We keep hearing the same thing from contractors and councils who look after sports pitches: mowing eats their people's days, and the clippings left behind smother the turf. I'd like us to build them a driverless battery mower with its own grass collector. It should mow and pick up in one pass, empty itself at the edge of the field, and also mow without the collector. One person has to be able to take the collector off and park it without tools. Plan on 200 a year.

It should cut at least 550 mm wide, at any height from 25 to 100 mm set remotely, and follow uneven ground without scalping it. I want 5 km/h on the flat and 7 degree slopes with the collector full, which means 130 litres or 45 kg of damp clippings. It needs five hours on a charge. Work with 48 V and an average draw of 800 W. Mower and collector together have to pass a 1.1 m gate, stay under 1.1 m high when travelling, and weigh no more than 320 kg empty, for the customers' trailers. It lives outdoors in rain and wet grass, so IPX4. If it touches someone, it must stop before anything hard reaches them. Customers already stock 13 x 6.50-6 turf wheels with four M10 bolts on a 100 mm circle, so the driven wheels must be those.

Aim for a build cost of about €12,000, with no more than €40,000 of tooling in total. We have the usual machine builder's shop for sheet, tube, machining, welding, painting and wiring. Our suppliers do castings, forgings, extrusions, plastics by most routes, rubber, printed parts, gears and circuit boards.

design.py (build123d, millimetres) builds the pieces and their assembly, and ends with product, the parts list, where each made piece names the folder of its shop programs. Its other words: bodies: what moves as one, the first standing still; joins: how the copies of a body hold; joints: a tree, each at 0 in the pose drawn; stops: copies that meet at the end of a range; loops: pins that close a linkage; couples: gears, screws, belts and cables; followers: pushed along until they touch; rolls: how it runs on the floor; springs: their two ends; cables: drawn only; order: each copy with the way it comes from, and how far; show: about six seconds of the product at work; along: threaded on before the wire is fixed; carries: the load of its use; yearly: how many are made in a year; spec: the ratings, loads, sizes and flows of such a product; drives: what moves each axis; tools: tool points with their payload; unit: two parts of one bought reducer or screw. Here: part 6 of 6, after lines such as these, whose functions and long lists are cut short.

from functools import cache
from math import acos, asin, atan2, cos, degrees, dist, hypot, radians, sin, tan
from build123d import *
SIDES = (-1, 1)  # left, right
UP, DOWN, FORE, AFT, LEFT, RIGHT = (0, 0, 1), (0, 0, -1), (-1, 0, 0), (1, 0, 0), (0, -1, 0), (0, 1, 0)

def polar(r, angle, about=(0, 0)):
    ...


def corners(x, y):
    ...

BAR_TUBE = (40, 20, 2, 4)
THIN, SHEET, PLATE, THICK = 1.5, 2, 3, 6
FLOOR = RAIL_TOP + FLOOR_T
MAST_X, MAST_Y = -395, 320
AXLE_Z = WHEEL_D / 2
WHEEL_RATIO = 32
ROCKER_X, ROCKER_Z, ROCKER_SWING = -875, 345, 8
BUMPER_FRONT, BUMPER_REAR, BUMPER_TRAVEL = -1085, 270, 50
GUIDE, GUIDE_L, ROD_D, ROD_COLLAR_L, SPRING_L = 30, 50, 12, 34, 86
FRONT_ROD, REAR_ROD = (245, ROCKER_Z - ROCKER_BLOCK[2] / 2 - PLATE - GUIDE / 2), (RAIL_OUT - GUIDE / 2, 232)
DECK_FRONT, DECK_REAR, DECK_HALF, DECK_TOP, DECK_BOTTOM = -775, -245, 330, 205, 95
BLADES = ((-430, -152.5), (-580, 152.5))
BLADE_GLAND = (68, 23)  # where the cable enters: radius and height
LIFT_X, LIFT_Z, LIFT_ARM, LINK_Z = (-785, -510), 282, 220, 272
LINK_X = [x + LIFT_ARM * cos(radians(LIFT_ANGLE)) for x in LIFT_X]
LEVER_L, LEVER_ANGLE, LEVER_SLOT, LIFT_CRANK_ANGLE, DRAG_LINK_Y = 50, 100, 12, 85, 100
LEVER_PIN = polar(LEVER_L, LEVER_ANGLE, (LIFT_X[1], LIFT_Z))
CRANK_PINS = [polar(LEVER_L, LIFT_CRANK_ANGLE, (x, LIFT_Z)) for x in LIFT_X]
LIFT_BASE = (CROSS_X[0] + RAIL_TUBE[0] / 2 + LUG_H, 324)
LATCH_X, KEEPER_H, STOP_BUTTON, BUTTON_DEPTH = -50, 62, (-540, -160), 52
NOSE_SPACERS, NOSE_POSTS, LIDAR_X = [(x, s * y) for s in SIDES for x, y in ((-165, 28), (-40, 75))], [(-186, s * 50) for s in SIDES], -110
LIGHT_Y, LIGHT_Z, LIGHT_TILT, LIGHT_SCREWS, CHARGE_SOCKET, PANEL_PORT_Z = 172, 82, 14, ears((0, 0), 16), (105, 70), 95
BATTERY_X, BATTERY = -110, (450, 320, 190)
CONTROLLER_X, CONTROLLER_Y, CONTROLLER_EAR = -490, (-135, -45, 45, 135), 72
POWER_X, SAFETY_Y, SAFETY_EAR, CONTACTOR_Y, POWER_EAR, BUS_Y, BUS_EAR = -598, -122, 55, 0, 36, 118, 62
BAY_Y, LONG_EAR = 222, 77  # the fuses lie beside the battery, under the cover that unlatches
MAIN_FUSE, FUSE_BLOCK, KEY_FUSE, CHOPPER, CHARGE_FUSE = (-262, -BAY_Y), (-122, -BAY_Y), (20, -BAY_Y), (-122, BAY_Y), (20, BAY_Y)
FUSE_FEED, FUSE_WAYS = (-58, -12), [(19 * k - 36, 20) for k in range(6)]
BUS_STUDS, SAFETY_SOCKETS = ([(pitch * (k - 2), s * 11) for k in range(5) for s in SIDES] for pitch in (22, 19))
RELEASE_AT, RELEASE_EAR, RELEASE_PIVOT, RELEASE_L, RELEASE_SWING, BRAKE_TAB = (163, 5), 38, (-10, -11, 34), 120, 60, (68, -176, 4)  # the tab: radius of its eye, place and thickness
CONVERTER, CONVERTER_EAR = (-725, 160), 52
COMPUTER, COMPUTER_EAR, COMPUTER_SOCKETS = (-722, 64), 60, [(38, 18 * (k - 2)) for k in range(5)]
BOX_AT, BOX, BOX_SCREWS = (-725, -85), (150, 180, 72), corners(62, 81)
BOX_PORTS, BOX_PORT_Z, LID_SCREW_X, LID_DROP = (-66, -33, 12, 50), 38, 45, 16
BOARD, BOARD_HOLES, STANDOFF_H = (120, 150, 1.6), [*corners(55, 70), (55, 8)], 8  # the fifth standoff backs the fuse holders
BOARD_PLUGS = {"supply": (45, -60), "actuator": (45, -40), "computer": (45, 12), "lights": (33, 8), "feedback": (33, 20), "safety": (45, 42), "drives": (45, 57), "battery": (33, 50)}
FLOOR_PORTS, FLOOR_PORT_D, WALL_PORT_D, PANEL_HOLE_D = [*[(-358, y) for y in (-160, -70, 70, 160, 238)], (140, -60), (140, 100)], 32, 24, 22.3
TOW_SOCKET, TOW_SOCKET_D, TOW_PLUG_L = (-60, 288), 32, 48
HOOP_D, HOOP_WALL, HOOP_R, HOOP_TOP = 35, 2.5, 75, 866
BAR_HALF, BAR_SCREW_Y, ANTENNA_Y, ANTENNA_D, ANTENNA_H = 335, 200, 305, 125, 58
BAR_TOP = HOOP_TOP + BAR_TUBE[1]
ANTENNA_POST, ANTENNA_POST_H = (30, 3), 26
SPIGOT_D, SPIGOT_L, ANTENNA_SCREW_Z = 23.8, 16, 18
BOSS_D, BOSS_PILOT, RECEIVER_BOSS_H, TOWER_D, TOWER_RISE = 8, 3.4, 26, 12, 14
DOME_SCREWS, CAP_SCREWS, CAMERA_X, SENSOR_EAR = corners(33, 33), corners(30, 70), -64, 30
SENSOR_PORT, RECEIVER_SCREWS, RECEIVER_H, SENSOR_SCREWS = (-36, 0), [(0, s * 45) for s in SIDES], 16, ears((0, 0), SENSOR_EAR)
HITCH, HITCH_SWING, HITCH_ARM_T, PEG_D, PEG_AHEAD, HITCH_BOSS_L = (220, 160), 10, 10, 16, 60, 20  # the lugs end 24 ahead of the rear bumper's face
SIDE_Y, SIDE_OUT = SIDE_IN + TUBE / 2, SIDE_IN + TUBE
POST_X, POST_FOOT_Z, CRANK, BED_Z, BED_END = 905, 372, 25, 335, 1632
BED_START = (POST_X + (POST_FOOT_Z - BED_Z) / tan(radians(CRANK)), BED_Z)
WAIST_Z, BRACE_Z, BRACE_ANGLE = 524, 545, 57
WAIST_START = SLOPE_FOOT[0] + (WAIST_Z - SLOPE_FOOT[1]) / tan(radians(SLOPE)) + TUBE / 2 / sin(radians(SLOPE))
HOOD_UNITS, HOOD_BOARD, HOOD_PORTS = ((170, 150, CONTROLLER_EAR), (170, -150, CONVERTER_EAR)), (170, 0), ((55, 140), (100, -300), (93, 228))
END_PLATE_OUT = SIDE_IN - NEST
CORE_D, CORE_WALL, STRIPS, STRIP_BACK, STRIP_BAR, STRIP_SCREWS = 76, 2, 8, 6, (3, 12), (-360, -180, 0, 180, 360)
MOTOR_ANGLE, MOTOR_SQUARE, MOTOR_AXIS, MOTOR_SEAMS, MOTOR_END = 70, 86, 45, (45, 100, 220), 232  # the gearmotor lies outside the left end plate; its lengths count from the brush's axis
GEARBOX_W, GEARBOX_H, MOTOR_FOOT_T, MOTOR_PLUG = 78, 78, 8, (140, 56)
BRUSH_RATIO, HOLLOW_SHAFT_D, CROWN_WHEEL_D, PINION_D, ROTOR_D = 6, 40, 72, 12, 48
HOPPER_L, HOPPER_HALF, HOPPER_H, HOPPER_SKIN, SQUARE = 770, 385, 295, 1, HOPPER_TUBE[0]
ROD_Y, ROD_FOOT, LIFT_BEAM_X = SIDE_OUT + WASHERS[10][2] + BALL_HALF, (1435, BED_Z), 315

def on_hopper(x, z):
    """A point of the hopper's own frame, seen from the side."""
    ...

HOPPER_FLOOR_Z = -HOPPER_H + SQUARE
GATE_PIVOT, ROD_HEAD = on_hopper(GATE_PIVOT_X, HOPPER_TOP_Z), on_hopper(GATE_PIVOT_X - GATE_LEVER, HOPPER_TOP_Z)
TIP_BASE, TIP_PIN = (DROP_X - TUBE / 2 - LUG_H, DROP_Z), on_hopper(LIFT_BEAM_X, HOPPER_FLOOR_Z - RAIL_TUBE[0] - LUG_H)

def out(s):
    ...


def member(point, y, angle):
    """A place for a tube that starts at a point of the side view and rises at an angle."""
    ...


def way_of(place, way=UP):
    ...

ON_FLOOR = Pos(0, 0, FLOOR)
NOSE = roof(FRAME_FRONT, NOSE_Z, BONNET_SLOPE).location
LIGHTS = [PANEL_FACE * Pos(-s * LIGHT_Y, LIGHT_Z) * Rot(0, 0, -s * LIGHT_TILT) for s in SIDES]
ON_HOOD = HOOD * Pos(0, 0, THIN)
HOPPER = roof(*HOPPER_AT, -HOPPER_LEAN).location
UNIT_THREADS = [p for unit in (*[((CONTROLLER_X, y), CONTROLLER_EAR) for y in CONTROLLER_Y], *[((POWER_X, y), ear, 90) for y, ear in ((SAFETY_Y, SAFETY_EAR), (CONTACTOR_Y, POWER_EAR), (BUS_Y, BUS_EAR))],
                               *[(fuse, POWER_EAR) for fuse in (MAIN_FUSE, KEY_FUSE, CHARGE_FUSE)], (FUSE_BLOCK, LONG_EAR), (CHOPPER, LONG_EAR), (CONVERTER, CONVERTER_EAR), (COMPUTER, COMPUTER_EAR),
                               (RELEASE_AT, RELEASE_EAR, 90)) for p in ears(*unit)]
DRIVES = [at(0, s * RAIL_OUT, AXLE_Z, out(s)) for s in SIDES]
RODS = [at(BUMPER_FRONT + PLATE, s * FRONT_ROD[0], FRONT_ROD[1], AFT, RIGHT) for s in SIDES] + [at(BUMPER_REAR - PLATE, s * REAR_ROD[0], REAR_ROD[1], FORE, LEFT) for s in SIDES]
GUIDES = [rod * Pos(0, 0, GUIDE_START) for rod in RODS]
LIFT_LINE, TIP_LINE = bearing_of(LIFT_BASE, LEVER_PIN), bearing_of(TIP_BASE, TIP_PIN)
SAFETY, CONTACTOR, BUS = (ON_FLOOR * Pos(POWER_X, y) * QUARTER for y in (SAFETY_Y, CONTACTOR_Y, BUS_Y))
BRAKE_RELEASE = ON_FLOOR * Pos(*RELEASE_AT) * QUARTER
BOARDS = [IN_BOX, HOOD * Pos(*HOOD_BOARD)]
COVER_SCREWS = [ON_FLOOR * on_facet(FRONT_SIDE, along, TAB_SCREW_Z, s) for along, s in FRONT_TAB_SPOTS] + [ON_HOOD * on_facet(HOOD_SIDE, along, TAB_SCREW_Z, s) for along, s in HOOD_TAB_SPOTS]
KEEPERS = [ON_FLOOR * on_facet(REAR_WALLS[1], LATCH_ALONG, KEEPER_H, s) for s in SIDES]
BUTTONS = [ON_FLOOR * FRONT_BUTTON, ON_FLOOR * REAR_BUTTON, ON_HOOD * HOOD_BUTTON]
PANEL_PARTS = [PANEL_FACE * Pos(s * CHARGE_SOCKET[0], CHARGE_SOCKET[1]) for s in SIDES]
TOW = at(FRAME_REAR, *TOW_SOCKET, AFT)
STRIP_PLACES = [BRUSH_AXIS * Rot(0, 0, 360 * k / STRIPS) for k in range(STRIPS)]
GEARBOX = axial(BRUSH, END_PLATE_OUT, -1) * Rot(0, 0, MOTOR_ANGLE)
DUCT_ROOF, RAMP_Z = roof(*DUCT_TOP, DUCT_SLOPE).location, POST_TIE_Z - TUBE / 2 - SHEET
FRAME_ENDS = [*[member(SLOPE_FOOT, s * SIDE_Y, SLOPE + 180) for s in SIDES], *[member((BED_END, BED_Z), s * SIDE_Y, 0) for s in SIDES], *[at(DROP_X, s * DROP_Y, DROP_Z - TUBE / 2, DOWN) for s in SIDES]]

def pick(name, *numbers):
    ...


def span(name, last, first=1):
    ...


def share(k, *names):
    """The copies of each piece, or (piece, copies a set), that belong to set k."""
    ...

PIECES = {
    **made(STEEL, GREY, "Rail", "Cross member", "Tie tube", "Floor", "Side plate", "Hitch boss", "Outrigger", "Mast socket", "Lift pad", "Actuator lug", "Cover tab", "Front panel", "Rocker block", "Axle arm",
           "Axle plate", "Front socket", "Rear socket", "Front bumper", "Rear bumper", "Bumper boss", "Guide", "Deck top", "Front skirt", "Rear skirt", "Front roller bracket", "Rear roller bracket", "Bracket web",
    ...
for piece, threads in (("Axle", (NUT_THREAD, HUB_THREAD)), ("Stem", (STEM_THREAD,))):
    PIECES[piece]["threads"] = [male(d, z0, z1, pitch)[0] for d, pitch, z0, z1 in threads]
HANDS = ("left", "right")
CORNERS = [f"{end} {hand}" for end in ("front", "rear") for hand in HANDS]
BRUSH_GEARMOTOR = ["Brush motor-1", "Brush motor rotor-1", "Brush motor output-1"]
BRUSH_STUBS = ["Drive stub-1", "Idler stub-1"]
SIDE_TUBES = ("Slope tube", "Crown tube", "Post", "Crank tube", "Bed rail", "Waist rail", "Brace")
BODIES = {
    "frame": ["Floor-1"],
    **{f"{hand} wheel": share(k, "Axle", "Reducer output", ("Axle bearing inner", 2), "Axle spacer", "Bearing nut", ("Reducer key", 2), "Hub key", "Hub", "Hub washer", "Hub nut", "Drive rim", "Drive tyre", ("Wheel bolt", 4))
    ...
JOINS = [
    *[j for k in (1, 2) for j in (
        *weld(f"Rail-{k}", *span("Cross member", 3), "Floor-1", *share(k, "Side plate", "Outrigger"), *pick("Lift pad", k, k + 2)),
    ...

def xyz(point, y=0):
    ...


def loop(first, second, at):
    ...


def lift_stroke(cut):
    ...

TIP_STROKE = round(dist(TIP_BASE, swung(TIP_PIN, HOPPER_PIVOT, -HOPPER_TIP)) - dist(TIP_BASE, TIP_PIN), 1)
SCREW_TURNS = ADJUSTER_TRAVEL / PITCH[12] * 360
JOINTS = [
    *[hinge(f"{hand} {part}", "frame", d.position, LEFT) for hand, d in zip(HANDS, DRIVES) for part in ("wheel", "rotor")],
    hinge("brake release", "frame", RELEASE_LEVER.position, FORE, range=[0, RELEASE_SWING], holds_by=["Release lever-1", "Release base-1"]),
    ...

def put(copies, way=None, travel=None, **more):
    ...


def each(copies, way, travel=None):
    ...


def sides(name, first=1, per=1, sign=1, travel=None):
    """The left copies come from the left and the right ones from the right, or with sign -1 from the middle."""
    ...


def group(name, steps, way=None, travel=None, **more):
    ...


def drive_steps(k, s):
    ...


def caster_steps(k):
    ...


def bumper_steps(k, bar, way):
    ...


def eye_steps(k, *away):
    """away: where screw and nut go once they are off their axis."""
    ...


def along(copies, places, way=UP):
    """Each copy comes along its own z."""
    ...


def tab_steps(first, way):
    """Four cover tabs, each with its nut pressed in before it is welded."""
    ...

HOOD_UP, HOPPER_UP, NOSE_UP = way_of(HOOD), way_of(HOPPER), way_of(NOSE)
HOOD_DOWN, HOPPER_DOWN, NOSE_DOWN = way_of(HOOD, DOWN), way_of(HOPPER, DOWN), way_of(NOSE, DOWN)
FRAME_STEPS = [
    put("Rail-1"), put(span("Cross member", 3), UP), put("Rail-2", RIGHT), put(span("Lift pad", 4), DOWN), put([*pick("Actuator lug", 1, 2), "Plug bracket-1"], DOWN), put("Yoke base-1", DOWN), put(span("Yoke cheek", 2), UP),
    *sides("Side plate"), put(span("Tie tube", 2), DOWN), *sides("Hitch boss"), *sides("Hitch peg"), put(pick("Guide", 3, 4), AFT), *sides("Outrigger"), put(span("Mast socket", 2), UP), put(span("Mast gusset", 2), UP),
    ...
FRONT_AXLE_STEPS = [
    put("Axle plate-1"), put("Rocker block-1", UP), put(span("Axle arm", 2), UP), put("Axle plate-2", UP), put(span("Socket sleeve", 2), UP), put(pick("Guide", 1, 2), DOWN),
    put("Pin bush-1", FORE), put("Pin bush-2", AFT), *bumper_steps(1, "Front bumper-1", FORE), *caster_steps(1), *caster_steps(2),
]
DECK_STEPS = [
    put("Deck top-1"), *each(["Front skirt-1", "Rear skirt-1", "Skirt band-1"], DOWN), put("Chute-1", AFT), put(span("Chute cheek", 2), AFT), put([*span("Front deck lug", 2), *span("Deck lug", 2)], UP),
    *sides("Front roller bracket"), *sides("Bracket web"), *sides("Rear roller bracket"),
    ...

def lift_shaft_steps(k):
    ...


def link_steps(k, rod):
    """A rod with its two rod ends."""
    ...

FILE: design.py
LINKAGE_STEPS = [
    *link_steps(3, "Drag link-1"),
    *group("front lift arms", [put("Lift tube-1"), *lift_shaft_steps(1)], path=[[0, -15, 0], [0, 0, -200]]),
    *group("rear lift arms", [put("Lift tube-2"), *sides("Lift lever"), *lift_shaft_steps(2)], path=[[0, -15, 0], [0, 0, -200]]),
    put(span("Crank bolt", 2), RIGHT, 45), put(span("Crank nut", 2), LEFT, 20), *sides("Lift tube plug", per=2),
]
LIFT_STEPS = [
    put(["Lift actuator case-1", "Lift actuator rod-1"], path=[[30, 0, 0], [0, 0, -200]]), *eye_steps(1, [0, 0, -200]),
    put(span("Bearing half", 4), DOWN), *group("lift linkage", LINKAGE_STEPS, DOWN),
    put(span("Bearing half", 8, 5), DOWN), *[put(span(n, 8), DOWN) for n in ("Block sleeve", "Block washer", "Block screw")], *eye_steps(4, [-45, 0, 0], [0, 0, -200]),
]
BOX_STEPS = [
    put("Control box-1"), put(span("Standoff", 5), DOWN), put(span("Wall grommet", 4), AFT), put("Control board-1", UP), put(span("Board screw", 5), UP),
]
ELECTRIC_STEPS = [
    put([*span("Floor grommet", 7), *span("Mast grommet", 2)], UP, 150), put("Panel grommet-1", FORE), put(["Charge socket-1", "Key switch-1", *span("Light", 2)], FORE),
    put(span("Light screw", 4), FORE), put([*pick("Panel nut", 1, 2), *span("Vent membrane", 2), "Panel seal-1"], AFT),
    put(["Lidar-1", *span("Guard post", 2)], NOSE_DOWN, 20), put([*span("Lidar screw", 4), *span("Guard post screw", 2), *span("Cap spacer", 4)], NOSE_UP),
    put("Collector plug-1", AFT), put("Plug nut-1", FORE),
    put([*span("Motor controller", 4), *share(1, "Main fuse", "Key fuse", "Charge fuse", "Fuse block", "Brake chopper", "Safety controller", "Contactor", "Bus block", "Converter", "Navigation computer")], UP),
    put(["Release base-1", "Release lever-1"], UP),
    put(span("Unit screw", len(UNIT_THREADS)), UP), *group("control box", BOX_STEPS, UP), put(span("Box screw", 4), UP),
    *group("lid", [put("Box lid-1"), put("Lid gasket-1", DOWN)], UP), *sides("Lid screw", per=2),
    put("Battery-1", UP), put(span("Battery screw", 4), UP),
]
MAST_STEPS = [
    put("Hoop-1"), put("Top bar-1", UP), *group("dome plate", [put("Dome plate-1"), put(pick("Clinch nut", 9, 10, 15, 16), UP)], UP), put(span("Antenna post", 2), UP),
    put(span("Mast plate nut", 2), AFT), *[put(pick(n, 3, 4), UP) for n in ("Mast plate nut", "Mast plate screw")], *sides("Bar plug"),
    put(span("Bar grommet", 3), UP), put("Dome grommet-1", UP), put("Sensor grommet-1", DOWN), put(span("Antenna", 2), UP), put(span("Antenna screw", 2), FORE),
    put("Dome base-1", UP), put(span("Dome base screw", 4), DOWN), put("Camera-1", DOWN), put(span("Sensor screw", 2), DOWN),
    *group("mast lidar", [put("Lidar bracket-1"), put("Lidar-2", DOWN), put(span("Lidar screw", 8, 5), UP)], DOWN, 100), put(pick("Sensor screw", 5, 6), DOWN),
    put("Mast plate-1", DOWN, 100), put(span("Mast plate screw", 2), AFT),
    put("Receiver-1", UP), put(span("Receiver screw", 2), UP), put("Inertial unit-1", UP), put(span("Sensor screw", 4, 3), UP),
    put("Dome-1", UP), put(span("Dome screw", 4), DOWN),  # the dome is closed once the receiver's leads are plugged in
]
COVER_STEPS = [
    put("Floor seal-1", path=[[0, 0, 220], [1200, 0, 0]]),
    *group("front cover", [put("Front cover-1"), put("Seam seal-1", UP, 220), put("Stop button-1", way_of(BUTTONS[0])), put("Panel nut-3", way_of(BUTTONS[0], DOWN))], path=[[0, 0, 220], [700, 0, 0]]),
    *along(span("Cover screw", 4), COVER_SCREWS), put("Nose cap-1", NOSE_UP), put(span("Cap screw", 4), NOSE_UP),
    *group("rear cover", [put("Rear cover-1"), *along(span("Latch keeper", 2), KEEPERS), *[put(share(k, ("Keeper screw", 2)), way_of(p, DOWN)) for k, p in enumerate(KEEPERS, 1)],
                          put("Stop button-2", way_of(BUTTONS[1])), put("Panel nut-4", way_of(BUTTONS[1], DOWN))], path=[[0, 0, 220], [700, 0, 0]]),
    *along(span("Cover latch", 2), KEEPERS), put(span("Latch screw", 4), UP),
]


def side_frame_steps(k, s):
    return [put(f"Slope tube-{k}"), *each(share(k, *SIDE_TUBES[1:]), out(s)), put(share(k, ("Frame sleeve", 4)), out(s))]


HOOD_STEPS = [
    put("Hood-1"), put([*span("Clinch nut", 4), *span("Standoff", 10, 6)], HOOD_DOWN), *tab_steps(5, HOOD_UP), put(["Hood seal-1", *span("Hood grommet", 3), "Motor controller-5", "Converter-2", "Control board-2"], HOOD_UP),
    put([*span("Hood unit screw", 4), *span("Board screw", 10, 6)], HOOD_UP),
]
BRUSH_STEPS = [
    put("Brush core-1"), *[step for k, s in enumerate(SIDES, 1) for step in group(f"stub {k}", [put(BRUSH_STUBS[k - 1]), put(share(k, ("Core disc", 2)), out(s), 200)], out(s))],
    *[step for k, p in enumerate(STRIP_PLACES, 1) for step in (*each(share(k, "Bristle strip", "Strip bar"), way_of(p, AFT), 150), put(share(k, ("Strip screw", len(STRIP_SCREWS))), way_of(p, AFT)))],
]
CARRIER_STEPS = [
    put("Drive plate-1"), *each(["Shroud-1", "Carrier tube-1"], RIGHT), put(span("Brush motor nut", 4), RIGHT), put(span("Duct cheek", 2), way_of(DUCT_ROOF, DOWN)),
    *each(["Idler plate-1", "Adjuster pad-1", "Adjuster gusset-1"], RIGHT), *sides("Pivot bush", 5),
    *each(["Flap-1", "Flap strip-1"], FORE), put(span("Flap screw", 5), AFT), put(span("Flap nut", 5), FORE), put(span("Flange bolt", 2), LEFT),
]
BRUSH_DRIVE_STEPS = [
    *group("brush", BRUSH_STEPS, DOWN),
    put(["Flange bearing housing-1", "Flange bearing insert-1"], RIGHT), *[put(span(n, 2), RIGHT) for n in ("Flange washer", "Flange nut")], put("Brush key-1", AFT, 20),
    put(BRUSH_GEARMOTOR, LEFT, 100), *[put(span(n, 4), LEFT) for n in ("Brush motor washer", "Brush motor screw")], put("Guard cap-1", LEFT), put(span("Guard cap screw", 6), LEFT),
    put("Insert screw-1", UP),  # it sets the brush midway between the end plates
]
HOPPER_STEPS = [
    put("Hopper rail-1"), put([*pick("Hopper cross tube", 1, 2), "Lift beam-1"], RIGHT), put("Hopper rail-2", RIGHT), put("Pivot tube-1", HOPPER_DOWN), *sides("Hopper ear"), put(pick("Actuator lug", 5, 6), HOPPER_DOWN),
    put("Hopper floor-1", HOPPER_UP), put(span("Hopper post", 4), HOPPER_UP), put("Hopper sill-1", HOPPER_UP), put(span("Roof rail", 2), HOPPER_UP), put(pick("Hopper cross tube", 3, 4), HOPPER_UP), *sides("Panel strip", per=2),
    *sides("Hopper sleeve"), put("Hopper roof-1", HOPPER_UP), *sides("Pivot bush", 7), *sides("Side panel"), *sides("Panel screw", per=6),
    *group("tailgate", [put("Gate frame-1"), put("Gate mesh-1", way_of(HOPPER, AFT)), *sides("Gate arm"), *sides("Rod stud"), *sides("Pivot bush", 9, sign=-1)], way_of(HOPPER, AFT)),
    *sides("Pivot collar", 9), *sides("Gate bolt"), *sides("Pivot nut", 9, sign=-1),
]


def rod_steps(k, s):
    return [put(f"Rod washer-{k}", out(s)), *group(f"rod {k}", link_steps(k, f"Gate rod-{k}"), out(s)), put(share(k, "Rod head bolt", "Rod foot bolt"), out(s)), put(f"Rod foot nut-{k}", out(-s))]

COLLECTOR_STEPS = [
    *side_frame_steps(1, -1), put([*span("Cross tube", 2), "Drop beam-1"], RIGHT), *group("right side frame", side_frame_steps(2, 1), RIGHT), put("Adjuster block-1", RIGHT), put(span("Hitch arm", 2), HOOD_DOWN),
    put(span("Drop post", 2), DOWN), put("Drop bar-1", DOWN), put([*pick("Actuator lug", 3, 4), "Lift pad-5"], FORE), put("Caster beam-1", UP), put([*pick("Socket sleeve", 3, 4), *span("Rest pad", 2)], UP),
    *along(span("Frame plug", 6), FRAME_ENDS), *sides("Beam plug"), put(pick("Buffer", 3, 4), UP), *sides("Pin bush", 3), *caster_steps(3), *caster_steps(4),
    put(["Jack body-1", "Jack leg-1"], FORE, 200), *sides("Jack screw", per=2), put(["Stand bracket-1", "Stand leg-1"], FORE), put(span("Stand screw", 2), FORE),
    put("Hand screw-1", AFT, 200), put("Stop nut-1", FORE), *group("carrier", CARRIER_STEPS, DOWN), *sides("Pivot collar", 5, sign=-1), *sides("Pivot bolt"), *sides("Pivot nut", 5, sign=-1),
    *sides("Pivot collar", 11, sign=-1), *sides("Pivot bolt", 5), *sides("Pivot nut", 11, sign=-1), put("Ramp-1", DOWN, 200), put(span("Ramp screw", 4), DOWN),
    *BRUSH_DRIVE_STEPS,
    *group("hood", HOOD_STEPS, UP), put(span("Hood screw", 6), HOOD_UP), put(span("Hood screw", 8, 7), UP),
    *group("hood cover", [put("Hood cover-1"), put("Stop button-3", way_of(BUTTONS[2])), put("Panel nut-5", way_of(BUTTONS[2], DOWN))], HOOD_UP), *along(span("Cover screw", 8, 5), COVER_SCREWS[4:]),
    *group("hopper", HOPPER_STEPS, HOPPER_UP), *sides("Pivot collar", 7, sign=-1), *sides("Pivot bolt", 3), *sides("Pivot nut", 7, sign=-1),
    put(["Tipping actuator case-1", "Tipping actuator rod-1"], xyz(polar(1, TIP_LINE + 90)), 200), *eye_steps(2), *eye_steps(3), *rod_steps(1, -1), *rod_steps(2, 1),
]
ORDER = [
    *FRAME_STEPS, put(pick("Buffer", 1, 2), UP), *group("front axle", FRONT_AXLE_STEPS, path=[[0, 0, 50], [-400, 0, 0]]), put("Rocker pin-1", path=[[-85, 0, 0], [0, 0, 60], [-200, 0, 0]]), put("Rocker pin screw-1", FORE),
    *bumper_steps(2, "Rear bumper-1", AFT), *ELECTRIC_STEPS, *LIFT_STEPS, *drive_steps(1, -1), *drive_steps(2, 1),
    *group("deck", DECK_STEPS, DOWN), *[step for name in ("Pivot collar", "Link bolt") for first in (1, 3) for step in sides(name, first, travel=120)],
    *[put(f"Pivot nut-{k}", path=[[0, -16 * s, 0], [-110, 0, 0], [0, 0, -40], [0, 300 * s, 0]]) for k, s in enumerate(SIDES, 1)], *sides("Pivot nut", 3, sign=-1, travel=120),
    *group("mast", MAST_STEPS, UP), put(span("Mast screw", 4), FORE), *COVER_STEPS,
    *group("collector", COLLECTOR_STEPS, AFT), *sides("Hitch pin", sign=-1, travel=70), *[put(f"Hitch clip-{k}", path=[[35, 0, 0], [0, 300 * s, 0]]) for k, s in enumerate(SIDES, 1)],
]



LOOSE = ""


def cable(d, *stops, finish="black rubber"):
    """Straight runs between rounded corners (x, y, z) or (x, y, z, radius). A body's name holds for what follows it; the first corner after it is a free loop, with the LOOSE ones before it."""
    path, body = [], "frame"
    for stop in stops:
        if isinstance(stop, str):
            body = stop
        else:
            path.append((body, Vector(tuple(stop)[:3]), (*stop, 3.3 * d)[3]))
    ways = [(b[1] - a[1]).normalized() for a, b in zip(path, path[1:])]
    through = [(*path[0][:2], ways[0])]
    for (before, *_), (body, corner, radius), a, b in zip(path, path[1:], ways, ways[1:]):
        reach = radius * tan(radians(a.get_angle(b)) / 2)
        through += [(before, corner - a * reach, a), (body, corner + b * reach, b)]
    through.append((*path[-1][:2], ways[-1]))
    return {"d": d, "finish": finish, "through": [[body, [round(v, 2) for v in p], [round(v, 4) for v in way]] for body, p, way in through if body != LOOSE]}


def spot(place, x=0, y=0, z=0):
    return tuple((place * Pos(x, y, z)).position)


def rise(point, z):
    """From a terminal up to the height at which its cable runs."""
    return [point, (*point[:2], z)]


def drop(point, z):
    return rise(point, z)[::-1]


def from_board(plug, z, shift=0):
    """From a plug of the control board through its grommet, and up behind the box."""
    x, y, top = spot(BOARDS[0], *BOARD_PLUGS[plug], STANDOFF_H + BOARD[2])
    port = BOX_AT[1] + min(BOX_PORTS, key=lambda p: abs(BOX_AT[1] + p - y)) + shift
    level = FLOOR + BOX_PORT_Z
    return [(x, y, top), (x, y, level), *rise((BOX_AT[0] + BOX[0] / 2 + 23, port, level), z)]


def through_floor(k, above, below, dx=0, dy=0):
    x, y = FLOOR_PORTS[k]
    return [(x + dx, y + dy, above), (x + dx, y + dy, below)]


def on_unit(unit, point, h):
    """The top of a stud or socket on a unit that is h high."""
    return spot(unit if isinstance(unit, Location) else ON_FLOOR * Pos(*unit), *point, h + 12)


def poles(unit, h):
    return [on_unit(unit, (s * 17, 0), h) for s in SIDES]


def controller(k, s, dy=0):
    """A terminal on a controller's front (-1) or rear (1) socket."""
    return CONTROLLER_X + s * 53, CONTROLLER_Y[k] + dy, FLOOR + 52


def battery_plug(y):
    return BATTERY_X - BATTERY[0] / 2 - 18, y, FLOOR + 152


def to_collector(start, z, dx, dy):
    """Along the battery's left side, and through the floor to the back of the collector's socket."""
    x, y = FLOOR_PORTS[5]
    return [*start, (x + dx, -190, z), *through_floor(5, z, TOW_SOCKET[1] - dx, dx, dy), (TOW_BACK[0], y + dy, TOW_SOCKET[1] - dx)]


def up_the_mast(start, z, dx, dy=0):
    """Through the floor and under the right outrigger, up inside the hoop and into the dome."""
    x, y, top = MAST_X + dx, MAST_Y + dy, HOOP_AXIS + dy
    return [*rise(start, z), *through_floor(4, z, 326 - dy, dx, -dy), (x, y, 326 - dy), (x, y, top, HOOP_R + dy), (x, dy, top)]


def on_hood(*points):
    return [spot(ON_HOOD, *p) for p in points]


def hood_plug(plug, z):
    x, y = BOARD_PLUGS[plug]
    return on_hood(*rise((HOOD_BOARD[0] + x, HOOD_BOARD[1] + y, STANDOFF_H + BOARD[2] - THIN), z))


def to_tipping(plug, z, shift, end):
    """From the collector's board out at the left, and along the frame to the actuator."""
    x, y, low = SIDE_PORT_X + 7, SIDE_PORT_Y + 3 - shift, BED_Z - 17 - shift
    return ["collector", *hood_plug(plug, z), *on_hood((x, y, z), (x, y, -32 - shift), (x, OUTSIDE - 12, -32 - shift)), (WAIST_START + 20, OUTSIDE, WAIST_Z - shift),
            (POST_X - shift, OUTSIDE, WAIST_Z - shift), (POST_X - shift, OUTSIDE, POST_FOOT_Z - shift), (BED_START[0] + 30, OUTSIDE, low), (1100, -SIDE_Y, low), (1480, -SIDE_Y, low), (1480, -190, low),
            "tipping actuator", (*spot(TIP_CASE, 0, 135, end), 45), spot(TIP_CASE, 0, 58, end)]


RED = "#b02a20 rubber"
MAIN_OUT, MAIN_IN = poles(MAIN_FUSE, 24)
KEY_IN, KEY_OUT = poles(KEY_FUSE, 24)
CHARGE_IN, CHARGE_OUT = poles(CHARGE_FUSE, 24)
CONTACTOR_IN, CONTACTOR_OUT = poles(CONTACTOR, 62)
FEED, *WAYS = (on_unit(FUSE_BLOCK, p, 20) for p in (FUSE_FEED, *FUSE_WAYS))
RETURNS, SAFE, DATA = [on_unit(BUS, p, 20) for p in BUS_STUDS], [on_unit(SAFETY, p, 38) for p in SAFETY_SOCKETS], [on_unit(COMPUTER, p, 36) for p in COMPUTER_SOCKETS]
CHOPPER_PLUS, CHOPPER_MINUS = (on_unit(CHOPPER, (-58, s * 14), 32) for s in SIDES)
TOW_BACK, KEY_BACK, CHARGE_BACK = spot(TOW, z=-24), spot(PANEL_PARTS[1], z=-24), spot(PANEL_PARTS[0], z=-24)
BUTTON_LEADS = [[spot(p, z=-BUTTON_DEPTH - 16), spot(p, z=-BUTTON_DEPTH)] for p in BUTTONS]
CONVERTER_TOP = [(CONVERTER[0] + x, CONVERTER[1] + y, FLOOR + 32) for x, y in corners(37, 15)]
HOOP_AXIS, RECEIVER_Z, BAR_AXIS = HOOP_TOP - HOOP_D / 2, BAR_TOP + PLATE + RECEIVER_BOSS_H, BAR_TOP - BAR_TUBE[1] / 2
LIFT_CASE, TIP_CASE = member(LIFT_BASE, 0, LIFT_LINE), member(TIP_BASE, 0, TIP_LINE)
(PORT_X, PORT_Y), (SIDE_PORT_X, SIDE_PORT_Y), (BRUSH_PORT_X, BRUSH_PORT_Y) = HOOD_PORTS
OUTSIDE, SENSOR_PORT_X = -SIDE_OUT - 4, MAST_X + SENSOR_PORT[0]

# Rails. 48 V, 125 A: battery, main fuse, contactor, fuse block; back by the bus block (16 mm2).
#   48 V, 50 A peak each: four controllers, the collector through its plug, and the brake chopper; each has its own 40 A fuse, its own return stud and 6 mm2.
#   48 V, 30 A on fast charge: charge socket, 40 A charge fuse, battery; back by the bus block (6 mm2).
#   12 V, 20 A: main fuse, key fuse, key switch, converter, control board (2.5 mm2), which has three blade fuses in holders. 7.5 A feeds the computer, and through it both lidars, camera,
#   receiver and inertial unit (3.8 A); 3 A feeds the logic, the safety controller and the lights (1.3 A); 15 A feeds the actuator. The collector has its own converter and the same board.
# Wheel motors with brakes and encoders: controllers 2 and 3. Blade motors: controllers 1 and 4. Brush motor: controller 5. One hybrid cable each, with 4 mm2 phases.
# Lift actuator (5 A) and tipping actuator (9 A): the 30 A relays of each board, by 1.5 mm2. The board reads the potentiometer and the current, backs off from a jam,
#   and tells a full hopper by the current that it takes to lift it. While the tailgate closes, 1 A over the running current reverses it: some 150 N at its edge.
# Emergency stop: the three stop buttons and the brake release's switch lie in both channels of the safety controller; the plug's cap bridges the collector's button when that is unhitched.
#   It opens the contactor, whose mirror contact it reads back, drops the series relay of each board, and takes the enable from all five controllers,
#   which then short their windings and drop the spring brakes. The chopper takes what the motors feed back.
# Protective stop: each bumper has its own two-channel input, and the wheel controllers have their own enable lead, which brings their encoders' signals back. A bump takes every enable
#   and leaves the contactor closed. At standstill the wheels get theirs again, for 0.1 m/s away from that bumper only; blades, brush and actuators stay off until it is free.
# With a flat battery, the lever under the rear cover opens both brakes and latches, and the mower is pushed.
# The safety controller holds the wheels to 0.1 m/s ahead unless the computer tells it every 50 ms that both lidars see a clear field, and always to 0.1 m/s astern.
#   Down a 7 degree slope the laden pair stops from this speed in 16 mm, delays included. The bumpers give 50; a flat wall meets the nose after 36 of that, and the hitch lugs after 24.
# The mast's lidar looks over the hopper and along both its sides. While the collector is plugged in, the pair reverses or tips only when that lidar sees nobody within 1.5 m of it;
#   and without a clear field the safety controller holds the difference of the wheels' speeds to 0.04 m/s, which swings the tail at 0.1 m/s.
# CAN links battery, control boards, safety controller, computer and controllers.
# Cables are tied to the tubes every 200 mm and on both sides of each grommet; the ties are left out
CABLES = [
    cable(9, battery_plug(-55), (-400, -55, battery_plug(0)[2]), (-400, -190, 495), *drop(MAIN_IN, 480), finish=RED),
    cable(9, *rise(MAIN_OUT, 462), (-560, -BAY_Y, 462), *drop(CONTACTOR_IN, 470), finish=RED),
    cable(9, *rise(CONTACTOR_OUT, 476), (-420, -235, 472), *drop(FEED, 468), finish=RED),
    cable(9, battery_plug(55), (-420, 55, battery_plug(0)[2]), *drop(RETURNS[5], 480)),
    *[cable(5, *rise(WAYS[k], 428 + 6 * k), (controller(k, -1)[0], WAYS[k][1], 428 + 6 * k), *drop(controller(k, -1, -20), 428 + 6 * k), finish=RED) for k in range(4)],
    *[cable(5, *rise(RETURNS[n], 431 + 6 * k), *drop(controller(k, -1, 20), 431 + 6 * k)) for k, n in enumerate((0, 1, 8, 4))],
    cable(5, *to_collector(rise(WAYS[5], 450), 450, -4, -5), finish=RED),
    cable(5, *to_collector([*rise(RETURNS[2], 490), (-420, -178, 490), (-250, -178, 456)], 456, -4, 5)),
    cable(5, *rise(WAYS[4], 452), (-395, -190, 478), (-395, 190, 478), *drop(CHOPPER_PLUS, 452), finish=RED),
    cable(5, *rise(RETURNS[6], 440), (-420, CHOPPER_MINUS[1] - 15, 440), *drop(CHOPPER_MINUS, 440)),
    cable(5, (CHARGE_BACK[0], CHARGE_BACK[1] + 5, CHARGE_BACK[2]), (-785, CHARGE_BACK[1] + 5, CHARGE_BACK[2]), (-720, 215, CHARGE_BACK[2]), *drop(CHARGE_IN, CHARGE_BACK[2]), finish=RED),
    cable(5, *rise(CHARGE_OUT, 432), (-385, 200, 470), (-385, 20, battery_plug(0)[2]), battery_plug(20), finish=RED),
    cable(5, (CHARGE_BACK[0], CHARGE_BACK[1] - 5, CHARGE_BACK[2]), (-780, CHARGE_BACK[1] - 5, CHARGE_BACK[2]), (-720, 140, CHARGE_BACK[2]), *drop(RETURNS[7], CHARGE_BACK[2])),
    cable(4, *rise(MAIN_OUT, 410), (-230, -250, 410), *drop(KEY_IN, 410), finish=RED),
    cable(4, *rise(KEY_OUT, KEY_BACK[2]), (-720, -215, KEY_BACK[2]), (-770, -170, 445), (-795, KEY_BACK[1] - 5, 445), (KEY_BACK[0], KEY_BACK[1] - 5, KEY_BACK[2]), finish=RED),
    cable(4, (KEY_BACK[0], KEY_BACK[1] + 5, KEY_BACK[2]), (-795, KEY_BACK[1] + 5, 445), *drop(CONVERTER_TOP[0], 445), finish=RED),
    cable(4, *rise(RETURNS[9], 415), *drop(CONVERTER_TOP[2], 415)),
    # control board and computer
    cable(8, *from_board("supply", 450), *drop(CONVERTER_TOP[1], 450)),
    cable(3, *from_board("lights", 452, -5), spot(LIGHTS[0], 0, 2, -30), spot(LIGHTS[0], 0, 2)),
    cable(3, spot(LIGHTS[0], 0, -2), spot(LIGHTS[0], 0, -2, -18), (-800, -120, 458), (-800, 120, 458), spot(LIGHTS[1], z=-18), spot(LIGHTS[1])),
    cable(4, *from_board("battery", battery_plug(0)[2]), (-420, -20, battery_plug(0)[2]), battery_plug(-20)),
    cable(4, *from_board("drives", 457, 5), *drop(controller(3, -1, 4), 457)),
    *[cable(4, *rise(controller(k, -1, -4), 422), *drop(controller(k - 1, -1, 4), 422)) for k in (3, 2, 1)],
    cable(4, *to_collector([*rise(controller(0, -1, -4), 470), (-380, -172, 470), (-250, -172, 462)], 462, 4, -4)),
    cable(5, *from_board("computer", 465), *drop(DATA[0], 465)),
    cable(5, *rise(DATA[1], 470), (-770, 0, FLOOR + PANEL_PORT_Z), (-850, 0, FLOOR + PANEL_PORT_Z), spot(NOSE, LIDAR_X + 32.5, 0, -66.5)),
    # stop circuit; the leads of the buttons in the covers are plugged, and have a loop that lets the cover be lifted clear
    cable(5, *from_board("safety", 440, -5), *drop(SAFE[9], 440)),
    cable(4, *rise(SAFE[8], 446), *drop((POWER_X - 14, CONTACTOR_Y, FLOOR + 62), 446)),
    cable(4, *rise(SAFE[0], 424), *drop(controller(0, -1, -12), 424)),
    cable(4, *rise(controller(0, -1, 12), 421), (-524, -100, 421), (-524, 100, 421), *drop(controller(3, -1, -12), 421)),
    cable(5, *rise(SAFE[6], 426), *drop(controller(1, -1, -12), 426)),
    cable(5, *rise(controller(1, -1, 12), 427), *drop(controller(2, -1, -12), 427)),
    cable(4, *rise(SAFE[7], 502), (-380, 180, 502), (RELEASE_AT[0] - 9, 180, 432), *drop(spot(BRAKE_RELEASE, 18, 9, 52), 432)),
    cable(5, *to_collector([*rise(SAFE[2], 484), (-380, -166, 484), (-250, -166, 468)], 468, 4, 4)),
    cable(4, *rise(SAFE[5], 480), (-760, -100, 480), (-760, -170, 480), (-620, -190, 480), *BUTTON_LEADS[0]),
    cable(4, *rise(SAFE[4], 495), (-380, 170, 495), (120, 175, 440), (120, 200, 400), (-30, 200, 400), (-30, 172, 450), *BUTTON_LEADS[1]),
    # brake release: the Bowden cable's sheath bears on the right brake's tab and its wire pulls the left one's, so that both open alike
    cable(5, spot(BRAKE_RELEASE, 30, 0, 45), (RELEASE_AT[0], 55, FLOOR + 45, 20), (*FLOOR_PORTS[6], FLOOR + 45, 38), (*FLOOR_PORTS[6], 260, 50), (BRAKE_TAB[0], FLOOR_PORTS[6][1], AXLE_Z, 50),
          spot(DRIVES[1], BRAKE_TAB[0], 0, sum(BRAKE_TAB[1:]))),
    cable(1.5, *[spot(d, BRAKE_TAB[0], 0, BRAKE_TAB[1]) for d in DRIVES], finish="stainless steel"),
    # drives
    *[cable(14, *rise(controller(k, 1, -s * 15), 455), *through_floor(k, 455, 295, 5), (-140, s * 92, 295), (-140, s * 92, AXLE_Z), (-66, s * 92, AXLE_Z)) for k, s in ((1, -1), (2, 1))],
    *[cable(14, *rise(controller(k, 1, -s * 15), 455), *through_floor(k, 455, 285, 5), (-353, s * 30, 275), LOOSE, (-245, s * 30, 262), "deck", (-245, y, DECK_TOP + BLADE_GLAND[1]),
            (x + BLADE_GLAND[0], y, DECK_TOP + BLADE_GLAND[1]))
      for k, s, (x, y) in zip((0, 3), SIDES, BLADES)],
    cable(7, *from_board("actuator", 468), *through_floor(1, 468, 302, -7, -3), (-600, -125, 302), "lift actuator", (*spot(LIFT_CASE, 0, 125, 140), 30), spot(LIFT_CASE, 0, 56, 140)),
    cable(3, *from_board("feedback", 461, 5), *through_floor(1, 461, 302, -7, 5), (-600, -115, 302), "lift actuator", (*spot(LIFT_CASE, 0, 115, 120), 30), spot(LIFT_CASE, 0, 56, 120)),
    # bumper switches, in series on each bumper
    cable(4, *rise(SAFE[1], 452), *through_floor(0, 452, 303, -6, 4), (-800, -140, 303), "front axle", (-858, -140, 294, 45), (-858, -FRONT_ROD[0], 294), spot(GUIDES[0], 0, -18, GUIDE_L + 26)),
    cable(4, "front axle", spot(GUIDES[0], 15, -18, GUIDE_L + 18), (-894, -150, 280), (-894, 150, 280), spot(GUIDES[1], -15, -18, GUIDE_L + 18)),
    cable(4, *rise(SAFE[3], 458), *through_floor(0, 458, 332, -6, -4), (-300, -178, 336), (56, -150, 336), (56, -150, 214), (56, -REAR_ROD[0], 214), spot(GUIDES[2], 0, -18, GUIDE_L + 26)),
    cable(4, spot(GUIDES[2], -15, -18, GUIDE_L + 18), spot(GUIDES[3], 15, -18, GUIDE_L + 18)),
    # mast: receiver, camera, lidar, antennas, inertial unit
    cable(5.5, *up_the_mast(DATA[2], 478, 3), (MAST_X + 3, 0, RECEIVER_Z)),
    cable(3, *up_the_mast(DATA[3], 472, -2, -3), (MAST_X - 2, -3, RECEIVER_Z - 8), (SENSOR_PORT_X, -3, RECEIVER_Z - 8), (SENSOR_PORT_X, -3, BAR_TOP - 12), (MAST_X + CAMERA_X + 14, -3, BAR_TOP - 12)),
    cable(5, *up_the_mast(DATA[4], 485, -2, 2), (MAST_X - 2, 2, RECEIVER_Z - 8), (SENSOR_PORT_X, 2, RECEIVER_Z - 8), (SENSOR_PORT_X, 2, BAR_TOP - 18), (SENSOR_PORT_X, 56, BAR_TOP - 18), (SENSOR_PORT_X, 56, BAR_TOP - 52),
          (SENSOR_PORT_X, 32.5, BAR_TOP - 52)),
    *[cable(2.8, *rise((MAST_X, s * ANTENNA_Y, BAR_TOP + ANTENNA_POST_H - SPIGOT_L), BAR_AXIS), *drop((MAST_X, s * 5.5, RECEIVER_Z), BAR_AXIS)) for s in SIDES],
    cable(2.4, *[(MAST_X + x, 0, RECEIVER_Z + z) for x, z in ((28, 8), (42, 8), (42, RECEIVER_H + 12), (19, RECEIVER_H + 12))]),
    # collector
    cable(15, spot(TOW, z=TOW_PLUG_L), LOOSE, (305, *TOW_SOCKET, 55), "collector", (305, PORT_Y, TOW_SOCKET[1], 55), *[(*p, 46) for p in on_hood((-20, PORT_Y, -48), (PORT_X, PORT_Y, -48), (PORT_X, PORT_Y, 50))],
          *on_hood((109, PORT_Y, 50))),
    cable(5, "collector", *on_hood(*rise((117, 150, 52), 75), *drop((133, -150, 32), 75))),
    cable(8, "collector", *on_hood(*rise((207, -150, 32), 62)), *hood_plug("supply", 62)[::-1]),
    *[cable(4, "collector", *on_hood(*rise((223, y, 52), z)), *hood_plug(plug, z)[::-1]) for plug, y, z in (("drives", 130, 72), ("safety", 140, 78))],
    cable(4, "collector", *on_hood(*rise((117, 165, 52), 80), (250, 215, 75), (250, 205, 20), (160, 205, 20)), *BUTTON_LEADS[2]),
    cable(12, "collector", *on_hood((223, 176, 49), (223, BRUSH_PORT_Y, 49), (BRUSH_PORT_X, BRUSH_PORT_Y, 49), (BRUSH_PORT_X, BRUSH_PORT_Y, -38)), LOOSE, *on_hood((BRUSH_PORT_X, 150, -36)),
          "carrier", *on_hood((BRUSH_PORT_X, -380, -38)), (*on_hood((BRUSH_PORT_X, -END_PLATE_OUT - MOTOR_AXIS, -38))[0], 38),
          (*spot(GEARBOX, MOTOR_PLUG[0] + 75, MOTOR_PLUG[1], MOTOR_AXIS), 38), spot(GEARBOX, *MOTOR_PLUG, MOTOR_AXIS)),
    cable(7, *to_tipping("actuator", 68, 0, 40)),
    cable(4, *to_tipping("feedback", 60, 7, 28)),
]

product = {
    "name": "Autonomous turf mower with grass collector",
    "yearly": 200,
    "pieces": PIECES,
    "bodies": BODIES,
    "joins": JOINS,
    "joints": JOINTS,
    "stops": [*[{"joint": "front axle", "at": s * ROCKER_SWING, "between": ["Axle plate-1", f"Buffer-{k}"]} for s, k in ((1, 1), (-1, 2))],
              {"joint": "pickup height", "at": SCREW_TURNS, "between": ["Stop nut-1", "Adjuster block-1"]}, {"joint": "carrier", "at": 0, "between": ["Drive plate-1", "Pivot collar-11"]},
              *[{"joint": "hitch", "at": s * HITCH_SWING, "between": ["Hitch arm-1", "Hitch peg-1"]} for s in SIDES],
              *[{"joint": joint, "at": at, "between": [f"{piece}-{k}", f"Guide-{k}"]} for joint, k in (("front bumper", 1), ("rear bumper", 3)) for at, piece in ((0, "Rod clip"), (BUMPER_TRAVEL, "Bumper rod"))]],
    "loops": [loop("deck", "front lift arms", (LINK_X[0], 0, LINK_Z)), loop("drag link", "front lift arms", xyz(CRANK_PINS[0], DRAG_LINK_Y)),
              loop("lift rod", "rear lift arms", xyz(LEVER_PIN)), loop("tipping rod", "hopper", xyz(TIP_PIN)),
              *[loop(f"{hand} rod", "tailgate", xyz(ROD_HEAD, s * ROD_Y)) for hand, s in zip(HANDS, SIDES)]],
    "couples": [*[{"follows": f"{hand} rotor", "drive": f"{hand} wheel", "ratio": WHEEL_RATIO, "between": share(k, "Wheel motor rotor", "Reducer output"), "unit": True} for k, hand in enumerate(HANDS, 1)],
                {"follows": "brush rotor", "drive": "brush", "ratio": BRUSH_RATIO, "between": ["Brush motor rotor-1", "Brush motor output-1"], "unit": True}],
    "followers": [{"joint": "carrier", "between": ["Adjuster pad-1", "Hand screw-1"], "toward": 1}],
    "springs": [{"copy": f"Bumper spring-{k}", "from": [bumper, list((rod * Pos(0, 0, ROD_COLLAR_L)).position)], "to": [on, list(guide.position)]}
                for k, (rod, guide, (bumper, on)) in enumerate(zip(RODS, GUIDES, [("front bumper", "front axle")] * 2 + [("rear bumper", "frame")] * 2), 1)],
    "rolls": {"along": list(FORE), "wheels": [*[[f"{hand} wheel", f"Drive tyre-{k}"] for k, hand in enumerate(HANDS, 1)], *[[f"{c} caster", f"Caster tyre-{k}"] for k, c in enumerate(CORNERS, 1)]]},
    "drives": [*[{"joint": f"{hand} wheel", "by": share(k, "Wheel motor stator", "Wheel motor rotor"), "rated": 68, "peak": 150, "speed": 540, "brake": True} for k, hand in enumerate(HANDS, 1)],
               *[{"joint": f"{hand} blade", "by": share(k, "Blade motor stator", "Blade motor rotor"), "rated": 3, "peak": 6, "speed": 19200} for k, hand in enumerate(HANDS, 1)],
               {"joint": "deck lift", "by": ["Lift actuator case-1", "Lift actuator rod-1"], "rated": 2500, "peak": 2500, "speed": 3, "brake": True},
               {"joint": "brush", "by": ["Brush motor-1", "Brush motor rotor-1"], "rated": 13, "peak": 26, "speed": 3000},
               {"joint": "tipping", "by": ["Tipping actuator case-1", "Tipping actuator rod-1"], "rated": 3000, "peak": 3000, "speed": 13, "brake": True}],
    "tools": [{"on": "Hopper floor-1", "at": xyz(on_hopper(HOPPER_L / 2, HOPPER_FLOOR_Z)), "payload_kg": 45}],
    "carries": [{"on": ["Hopper floor-1"], "newtons": 440}],
    "cables": CABLES,
    "order": ORDER,
    "show": [{"move": {"deck lift": lift_stroke(40), "pickup height": SCREW_TURNS, "brush": 360, "left blade": 720, "right blade": 720}, "seconds": 1.2},
             {"move": {"roll": 900, "brush": 1800, "left blade": 4320, "right blade": 4320}, "seconds": 2.4, "steady": True},
             {"move": {"deck lift": 0, "tipping": TIP_STROKE, "hitch": 0}, "seconds": 1.6},
             {"move": {"tipping": 0, "pickup height": 0, "hitch": 0}, "seconds": 1.2}],
    "spec": {"grams": 300000, "size": [None, 960, 970], "mates": [["Hub-1", "PCD 100"]], "volts": 48, "watts": 800, "ip": 4, "run_hours": 5},
}
